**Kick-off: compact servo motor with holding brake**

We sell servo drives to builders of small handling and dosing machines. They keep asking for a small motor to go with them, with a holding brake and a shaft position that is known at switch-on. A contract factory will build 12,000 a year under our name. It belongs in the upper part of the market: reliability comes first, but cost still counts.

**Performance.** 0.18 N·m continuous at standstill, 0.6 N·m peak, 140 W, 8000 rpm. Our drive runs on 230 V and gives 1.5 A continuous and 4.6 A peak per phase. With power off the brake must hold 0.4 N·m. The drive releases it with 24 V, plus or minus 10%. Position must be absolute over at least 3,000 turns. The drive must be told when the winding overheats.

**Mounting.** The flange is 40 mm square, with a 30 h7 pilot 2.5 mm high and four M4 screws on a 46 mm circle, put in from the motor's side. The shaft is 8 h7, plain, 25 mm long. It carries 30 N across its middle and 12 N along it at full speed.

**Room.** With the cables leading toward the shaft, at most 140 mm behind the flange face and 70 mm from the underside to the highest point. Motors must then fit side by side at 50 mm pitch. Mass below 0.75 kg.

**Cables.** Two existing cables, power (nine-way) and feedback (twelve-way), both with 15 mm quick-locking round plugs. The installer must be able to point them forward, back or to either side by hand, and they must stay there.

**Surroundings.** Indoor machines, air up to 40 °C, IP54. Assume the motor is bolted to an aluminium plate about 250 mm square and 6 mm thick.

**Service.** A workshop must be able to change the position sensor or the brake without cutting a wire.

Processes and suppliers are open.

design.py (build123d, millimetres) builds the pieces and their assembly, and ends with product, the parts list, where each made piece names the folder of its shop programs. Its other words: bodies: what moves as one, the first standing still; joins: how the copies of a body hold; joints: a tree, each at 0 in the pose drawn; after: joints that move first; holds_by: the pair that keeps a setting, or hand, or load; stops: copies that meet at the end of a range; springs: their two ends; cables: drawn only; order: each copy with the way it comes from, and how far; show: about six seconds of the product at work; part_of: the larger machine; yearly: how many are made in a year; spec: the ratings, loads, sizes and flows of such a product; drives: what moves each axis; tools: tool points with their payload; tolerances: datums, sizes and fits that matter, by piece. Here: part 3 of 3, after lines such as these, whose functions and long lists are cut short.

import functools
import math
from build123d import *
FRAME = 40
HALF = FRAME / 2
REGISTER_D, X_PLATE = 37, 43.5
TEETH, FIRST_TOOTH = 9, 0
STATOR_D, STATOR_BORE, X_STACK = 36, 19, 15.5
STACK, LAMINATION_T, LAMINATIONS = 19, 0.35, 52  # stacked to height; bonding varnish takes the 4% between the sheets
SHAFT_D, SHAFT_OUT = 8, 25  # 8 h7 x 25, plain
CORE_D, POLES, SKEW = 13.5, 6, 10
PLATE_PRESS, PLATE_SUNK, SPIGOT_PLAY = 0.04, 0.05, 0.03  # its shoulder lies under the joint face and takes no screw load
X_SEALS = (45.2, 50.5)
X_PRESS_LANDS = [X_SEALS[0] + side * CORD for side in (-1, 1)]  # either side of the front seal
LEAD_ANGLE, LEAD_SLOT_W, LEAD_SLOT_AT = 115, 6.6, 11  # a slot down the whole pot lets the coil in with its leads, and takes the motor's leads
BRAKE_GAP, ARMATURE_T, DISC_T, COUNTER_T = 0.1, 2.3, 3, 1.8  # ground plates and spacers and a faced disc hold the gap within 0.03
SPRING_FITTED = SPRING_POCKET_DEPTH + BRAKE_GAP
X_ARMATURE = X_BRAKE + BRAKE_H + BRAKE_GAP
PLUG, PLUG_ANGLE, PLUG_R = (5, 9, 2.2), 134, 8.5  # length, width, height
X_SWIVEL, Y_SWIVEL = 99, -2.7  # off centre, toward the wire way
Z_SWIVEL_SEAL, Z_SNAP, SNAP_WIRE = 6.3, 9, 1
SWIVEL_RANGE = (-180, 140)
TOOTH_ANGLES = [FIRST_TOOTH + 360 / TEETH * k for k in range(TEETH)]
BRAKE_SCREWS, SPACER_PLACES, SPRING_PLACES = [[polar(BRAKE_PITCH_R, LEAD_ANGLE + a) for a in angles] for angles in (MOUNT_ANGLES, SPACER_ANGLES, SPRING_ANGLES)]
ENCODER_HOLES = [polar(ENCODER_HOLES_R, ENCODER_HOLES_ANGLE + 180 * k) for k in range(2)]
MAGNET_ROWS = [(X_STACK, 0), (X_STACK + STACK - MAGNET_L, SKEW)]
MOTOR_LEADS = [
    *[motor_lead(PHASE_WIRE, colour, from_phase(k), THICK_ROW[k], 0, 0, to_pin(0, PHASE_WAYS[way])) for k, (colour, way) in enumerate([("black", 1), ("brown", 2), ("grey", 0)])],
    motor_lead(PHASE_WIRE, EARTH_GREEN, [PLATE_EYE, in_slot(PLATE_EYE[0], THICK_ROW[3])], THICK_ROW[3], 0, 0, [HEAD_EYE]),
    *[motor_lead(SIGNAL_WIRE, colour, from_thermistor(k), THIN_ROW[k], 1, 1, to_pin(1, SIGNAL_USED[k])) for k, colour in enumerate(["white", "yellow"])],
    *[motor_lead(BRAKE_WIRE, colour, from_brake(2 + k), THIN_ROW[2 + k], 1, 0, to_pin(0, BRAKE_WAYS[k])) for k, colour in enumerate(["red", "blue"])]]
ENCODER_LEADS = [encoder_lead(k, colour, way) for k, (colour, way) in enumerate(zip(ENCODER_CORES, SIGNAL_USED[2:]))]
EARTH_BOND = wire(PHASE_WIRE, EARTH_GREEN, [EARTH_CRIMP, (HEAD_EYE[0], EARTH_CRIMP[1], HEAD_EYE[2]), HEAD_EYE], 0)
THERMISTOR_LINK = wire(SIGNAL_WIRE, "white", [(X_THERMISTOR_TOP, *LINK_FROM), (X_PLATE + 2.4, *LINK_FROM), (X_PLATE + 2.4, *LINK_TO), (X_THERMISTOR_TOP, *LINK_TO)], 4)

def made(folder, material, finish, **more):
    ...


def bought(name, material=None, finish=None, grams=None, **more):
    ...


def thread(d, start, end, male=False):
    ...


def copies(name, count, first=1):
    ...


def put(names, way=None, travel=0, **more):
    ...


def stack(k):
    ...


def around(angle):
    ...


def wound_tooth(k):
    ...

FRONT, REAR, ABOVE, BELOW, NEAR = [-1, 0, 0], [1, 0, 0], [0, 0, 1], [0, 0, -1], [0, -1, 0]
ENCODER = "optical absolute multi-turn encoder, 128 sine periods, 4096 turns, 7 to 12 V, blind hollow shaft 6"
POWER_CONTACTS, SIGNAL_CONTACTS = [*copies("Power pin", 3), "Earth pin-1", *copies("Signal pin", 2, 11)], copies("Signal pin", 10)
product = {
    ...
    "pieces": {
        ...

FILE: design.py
        "Lid gasket": made("lid_gasket", "silicone", "black rubber"),
        "Power insert": made("power_insert", "PBT-GF30 V0", "orange plastic"),
        "Signal insert": made("signal_insert", "PBT-GF30 V0", "green plastic"),
        "Swivel bush": made("swivel_bush", "silicone", "#c8553a rubber"),
        "Stator coil": bought("enamelled copper wire 0.224, class F, 112 turns", "copper", "copper", 2.4),
        "Brake coil": bought("enamelled copper wire 0.16, class F, 1200 turns, 24 V 9 W", "copper", "copper", 13.7),
        "Thermistor": bought("PTC thermistor 155 C, DIN 44081, one of a pair joined in series, double-sleeved for reinforced insulation, 4 kV, with PTFE leads", "ceramic", "blue plastic", 0.05),
        "Potting": bought("filled epoxy potting resin, class F", "resin", "#e6e2d8 plastic", 9),
        "Magnet": bought("NdFeB segment magnet N45SH, 9.4 x 6.8 x 2, nickel-plated", "NdFeB", "nickel", 0.8),
        "Rotor wrap": bought("resin-bonded glass-fibre banding tape", "glass fibre", "clear", 0.5),
        "Front bearing inner": bought("BEARING 608"),  # 608-2RS, whose seals close the shaft's way in; balls and seals are drawn into the outer ring
        "Front bearing outer": bought("BEARING 608"),
        "Rear bearing inner": bought("BEARING 626"),  # 626-2Z, drawn likewise
        "Rear bearing outer": bought("BEARING 626"),
        "Bore circlip": bought("bore circlip DIN 472 22 x 1, groove 23 x 1.1", "spring steel", "blackened spring steel", 1, flexible=True),
        "Shaft circlip": bought("shaft circlip DIN 471 8 x 0.8, groove 7.6 x 0.9", "spring steel", "blackened spring steel", 0.2, flexible=True),
        "Hub circlip": bought("shaft circlip DIN 471 6 x 0.7, groove 5.7 x 0.8", "spring steel", "blackened spring steel", 0.12, flexible=True),
        "Wave washer": bought("wave spring washer for bearing 626, 18.6 x 15.3 x 0.25, 25 N", "spring steel", "bright steel", 0.17, flexible=True),
        "Snap ring": bought("round wire snap ring DIN 7993 A14, on a shaft 14, wire 1", "spring steel", "steel, oiled", 0.25, flexible=True),
        "Axis tag": bought("self-adhesive laminated label tape, 12 mm", "PET", "#efe6cf plastic", 0.08),
        "Lead sleeve": bought("silicone-coated glass-fibre sleeving 5 x 0.3", "silicone", "#c8553a rubber", 0.12),
        "Dowel": bought("slotted spring pin ISO 8752 2 x 6, heavy duty", "spring steel", "blackened spring steel", 0.09, flexible=True),
        "Front O-ring": bought("ORING 35.5x1", "rubber FKM"),
        "Rear O-ring": bought("ORING 31.9x1", "rubber FKM"),
        "Swivel seal": bought("ORING 12.5x1", "rubber FKM"),
        "Friction ring": bought("ORING 15.5x1.5", "rubber FKM"),
        "Earth tag": bought("shakeproof earth solder tag M2.5, short", "brass, tinned", "tinned", 0.06),
        "Encoder case": bought(ENCODER, "aluminium", "aluminium", 58, threads=[thread(2, [x, y, 0], [x, y, 5]) for x, y in ENCODER_HOLES]),
        "Encoder shaft": bought(ENCODER, "stainless steel", "stainless steel", 11),
        "Encoder plug": bought("keyed crimp plug, 8 ways, 1 mm pitch", "PA6", "white plastic", 0.2),
        "Power pin": bought("turned crimp contact pin 1 mm with spring clip, 14 A, gold-plated", "brass", "gold", 0.15),
        "Earth pin": bought("turned crimp contact pin 1 mm with spring clip, leading, 14 A, gold-plated", "brass", "gold", 0.16),
        "Signal pin": bought("turned crimp contact pin 0.6 mm with spring clip, 3.6 A, gold-plated", "brass", "gold", 0.07),
        "Housing screw": bought("ISO4762 M2.5x8", finish="blackened steel"),
        "Cover screw": bought("ISO4762 M2x8", finish="blackened steel"),
        "Brake screw": bought("ISO4762 M2x25"),
        "Counterplate screw": bought("ISO4762 M2x12"),
        "Earth screw": bought("ISO4762 M2.5x4"),
        "Support screw": bought("ISO4762 M2x4"),
        "Support ear screw": bought("ISO4762 M3x5"),
        "Encoder screw": bought("ISO4762 M3x20"),
        "Base screw": bought("hexalobular cheese head screw ISO 14580 M2.5x4", "steel", "zinc steel", 0.3, threads=[thread(2.5, [0, 0, 0], [0, 0, -4], True)]),
        "Lock screw": bought("hexalobular cheese head screw ISO 14580 M2.5x5", "steel", "zinc steel", 0.35, threads=[thread(2.5, [0, 0, 0], [0, 0, -5], True)]),
        "Lid screw": bought("hexalobular low pan head screw M4x8, T20", "steel", "zinc steel", 1.4, threads=[thread(4, [0, 0, 0], [0, 0, -8], True)]),
    },
    "bodies": {
        "frame": ["Front housing-1"],
        "rotor": ["Shaft-1", "Rotor core-1", *copies("Magnet", 2 * POLES), "Rotor wrap-1", "Front bearing inner-1", "Rear bearing inner-1", "Shaft circlip-1",
                  "Brake hub-1", "Hub circlip-1", "Friction disc-1", "Encoder shaft-1", "Encoder screw-1"],  # the disc also floats along its hub
        "armature": ["Armature-1"],
        "connector": ["Connector head-1", "Lid gasket-1", "Connector lid-1", "Lid screw-1", "Power insert-1", "Signal insert-1", "Earth tag-2", "Earth screw-2",
                      *POWER_CONTACTS, *SIGNAL_CONTACTS],
    },
    "joins": [  # besides these, every screw is set with threadlocker, which also seals the base screws' open holes and the lock screw's seat
        *[[a, b, "glue"] for k in range(TEETH) for a, b in zip(stack(k), stack(k)[1:])],  # bonding varnish
        # The ring of teeth is first shrunk into the heated housing, and that fit carries the torque; only the resin's bond is listed
        *[["Potting-1", name, "glue"] for name in ["Front housing-1", "Ring board-1", *copies("Thermistor", 2), *copies("Stator coil", TEETH), *copies("End cap", 2 * TEETH), *[stack(k)[0] for k in range(TEETH)]]],
        *[[name, "Ring board-1", "solder"] for name in copies("Stator coil", TEETH)],
        *[[name, "Front housing-1", "glue"] for name in copies("Label", 2)],
        ["Axis tag-1", "Rear housing-1", "glue"],
        ["Rotor core-1", "Shaft-1", "press"],
        *[[name, "Rotor core-1", "glue"] for name in copies("Magnet", 2 * POLES)],
        *[["Rotor wrap-1", name, "glue"] for name in copies("Magnet", 2 * POLES)],
        ["Front bearing inner-1", "Shaft-1", "press"],
        ["Rear bearing inner-1", "Shaft-1", "press"],
        ["Bearing plate-1", "Front housing-1", "press"],
        ["Dowel-1", "Front housing-1", "press"],
        ["Brake hub-1", "Shaft-1", "glue"],  # retaining compound takes the backlash out of the flat
        ["Brake bobbin-1", "Brake body-1", "glue"],
        ["Brake coil-1", "Brake bobbin-1", "tie"],
        ["Lead sleeve-1", "Brake body-1", "glue"],
        *[[pin, "Power insert-1", "snap"] for pin in POWER_CONTACTS],  # a release tube frees each pin, which then passes the swivel with its lead
        *[[pin, "Signal insert-1", "snap"] for pin in SIGNAL_CONTACTS],
        ["Encoder plug-1", "Encoder case-1", "press"],  # a plug with a friction lock, which pulls out by hand
    ],
    "joints": [
        {"name": "brake", "type": "slide", "on": "frame", "moves": "armature", "at": [X_ARMATURE, 0, HALF], "axis": FRONT, "range": [0, BRAKE_GAP]},
        {"name": "shaft", "type": "hinge", "on": "frame", "moves": "rotor", "at": [0, 0, HALF], "axis": REAR, "after": {"brake": BRAKE_GAP}},
        {"name": "swivel", "type": "hinge", "on": "frame", "moves": "connector", "at": [X_SWIVEL, Y_SWIVEL, FRAME + Z_SWIVEL_SEAL], "axis": ABOVE,
         "range": SWIVEL_RANGE, "holds_by": ["Friction ring-1", "Connector head-1"]},
    ],
    "stops": [{"joint": "brake", "at": BRAKE_GAP, "between": ["Armature-1", "Brake body-1"]},
              *[{"joint": "swivel", "at": end, "between": ["Connector head-1", "Connector base-1"]} for end in SWIVEL_RANGE]],
    "springs": [{"copy": f"Brake spring-{k}", "from": ["frame", [X_ARMATURE - SPRING_FITTED, y, HALF + z]], "to": ["armature", [X_ARMATURE, y, HALF + z]]}
                for k, (y, z) in enumerate(SPRING_PLACES, 1)],
    "drives": [
        {"joint": "shaft", "by": ["Stator coil-1", "Magnet-1"], "rated": 0.18, "peak": 0.6, "speed": 48000, "brake": True},
    ],
    "tools": [{"on": "Shaft-1", "at": [-SHAFT_OUT / 2, 0, HALF], "payload_kg": 3}],
    # Supply, all from the drive in the cabinet, which has the fuses and the overload trip, and whose stop circuit removes the torque and the brake's 24 V:
    #   phases U, V, W: 230 V class (320 V bus), 1.16 A, 4.6 A peak; power pins 1 to 3, 0.25 mm2 to the ring board
    #   earth: the leading pin, 0.25 mm2 to the tag in the connector's head, and on to the tag on the bare bearing plate
    #   brake: 24 V, 0.37 A from the drive's brake output; signal pins 11 and 12, in the power insert, to the coil
    #   thermistors, two in series: the drive's sensor input, 2.5 V at most; signal pins 1 and 2 to their own leads
    #   encoder: 8 V, 60 mA, sine, cosine and data pairs; signal pins 3 to 10 to its plug
    "cables": [*MOTOR_LEADS, *ENCODER_LEADS, EARTH_BOND, THERMISTOR_LINK],
    "order": [
        put("Front housing-1"),
        *[wound_tooth(k) for k in range(TEETH)],
        {"group": "stator", "steps": [put("@tooth 1"), *[put(f"@tooth {k + 1}", around(TOOTH_ANGLES[k]), 20) for k in range(1, TEETH)],
                                      put("Ring board-1", REAR, 10), put(copies("Thermistor", 2), REAR, 8)]},
        put("@stator", REAR, 45),
        put("Potting-1", in_place="poured"),
        {"group": "rotor", "steps": [
            put("Shaft-1"), put("Rotor core-1", REAR, 90),
            *[put(f"Magnet-{POLES * row + k + 1}", around(skew + 360 / POLES * k), 10) for row, (_, skew) in enumerate(MAGNET_ROWS) for k in range(POLES)],
            put("Rotor wrap-1", in_place="wound"), put(["Rear bearing inner-1", "Rear bearing outer-1"], REAR, 55)]},
        put("@rotor", REAR, 85),
        put(["Front bearing inner-1", "Front bearing outer-1"], FRONT, 40),
        put("Shaft circlip-1", FRONT, 30), put("Bore circlip-1", FRONT, 30),
        {"group": "plate", "steps": [put("Bearing plate-1"), put("Front O-ring-1", FRONT, 6), put("Rear O-ring-1", REAR, 16),
                                     put("Wave washer-1", FRONT, 22), put("Grommet-1", FRONT, 12), put("Earth tag-1", REAR, 10), put("Earth screw-1", REAR, 14)]},
        put("@plate", REAR, 62), put("Dowel-1", REAR, 8),
        # The counterplate's screws draw the springs down while a mandrel centres the disc; gap and torque are then tried on the bench
        {"group": "brake", "steps": [
            put("Brake body-1"), {"group": "brake winding", "steps": [put("Brake bobbin-1"), put("Brake coil-1", in_place="wound")]}, put("@brake winding", REAR, 20),
            put(copies("Brake spring", len(SPRING_PLACES)), REAR, 16), put("Armature-1", REAR, 8), put(copies("Brake spacer", 3), REAR, 8),
            put("Friction disc-1", REAR, 8), put("Counterplate-1", REAR, 8), put(copies("Counterplate screw", 3), REAR, 16)]},
        put("@brake", REAR, 45), put(copies("Brake screw", 2), REAR, 36),
        put("Brake hub-1", REAR, 20), put("Hub circlip-1", REAR, 16),
        put("Lead sleeve-1", around(LEAD_ANGLE), 8),  # threaded on the eight leads, and laid into the slot with them
        put("Rear housing-1", REAR, 60),
        put(copies("Housing screw", 2), path=[[9, 0, 0], [66, 0, 0]]),
        put("Lock screw-1", BELOW, 9),
        {"group": "encoder", "steps": [put(["Encoder case-1", "Encoder shaft-1"]), put("Torque support-1", FRONT, 6), put(copies("Support screw", 2), FRONT, 8)]},
        put("@encoder", REAR, 30),
        put("Encoder screw-1", REAR, 32), put(copies("Support ear screw", 2), REAR, 38),
        put("Encoder plug-1", around(PLUG_ANGLE), 16),
        put("Base gasket-1", ABOVE, 5), put("Connector base-1", ABOVE, 10), put(copies("Base screw", 4), ABOVE, 16), put("Friction ring-1", ABOVE, 9),
        put("Swivel seal-1", ABOVE, 8),
        put("Connector head-1", ABOVE, 12), put("Snap ring-1", ABOVE, 16), put("Swivel bush-1", ABOVE, 16),
        # The leads come with their pins crimped on, and are passed up through the swivel
        {"group": "power contacts", "steps": [put("Power insert-1"), put(POWER_CONTACTS, REAR, 20)]},
        {"group": "signal contacts", "steps": [put("Signal insert-1"), put(SIGNAL_CONTACTS, REAR, 20)]},
        put("@power contacts", path=[[12.7, 0, 0], [0, 0, 20]]), put("@signal contacts", path=[[12.7, 0, 0], [0, 0, 20]]),
        put("Earth tag-2", ABOVE, 12), put("Earth screw-2", ABOVE, 16),
        put("Lid gasket-1", ABOVE, 12), put("Connector lid-1", ABOVE, 15), put("Lid screw-1", ABOVE, 14),
        put("Cover gasket-1", REAR, 14), put("Rear cover-1", REAR, 16), put(copies("Cover screw", 2), REAR, 22),
        put("Label-1", ABOVE, 5), put(["Label-2", "Axis tag-1"], NEAR, 5),
    ],
    "show": [{"move": {"swivel": -180}, "seconds": 1}, {"move": {"swivel": 0}, "seconds": 0.8}, {"move": {"brake": BRAKE_GAP}, "seconds": 0.3},
             {"move": {"shaft": 1080}, "seconds": 1.8}, {"move": {"shaft": 720}, "seconds": 0.9}, {"move": {"shaft": 1440}, "seconds": 1.1}, {"move": {"brake": 0}, "seconds": 0.3}],
    "tolerances": {  # the stator's shrink fit, and the bearing plate's press fit, which shares the brake's torque and the housings' earth with the lock screw
        "Front housing": {"features": [{"at": [STATOR_D / 2, 0, X_STACK + STACK / 2], "size": "H7"}, {"at": [REGISTER_D / 2, 0, X_SEALS[0]], "size": "H7"}]},
        "Bearing plate": {"features": [{"at": [(REGISTER_D + PLATE_PRESS) / 2, 0, x - X_PLATE], "size": [0, 0.025]} for x in X_PRESS_LANDS]},
    },
    "spec": {
        "grams": 660,
        "size": [152, None, 62], "volts": 230, "watts": 140, "ip": 54,
        "mates": [["Front housing-1", "PCD 46"]],
        "loads": [{"on": "Shaft-1", "newtons": 30, "way": [0, 0, -1], "at": [-SHAFT_OUT / 2, 0, HALF]},
                  {"on": "Shaft-1", "newtons": 12, "way": REAR, "at": [-SHAFT_OUT, 0, HALF]}, {"joint": "shaft", "newton_metres": 0.6}],
    },
}
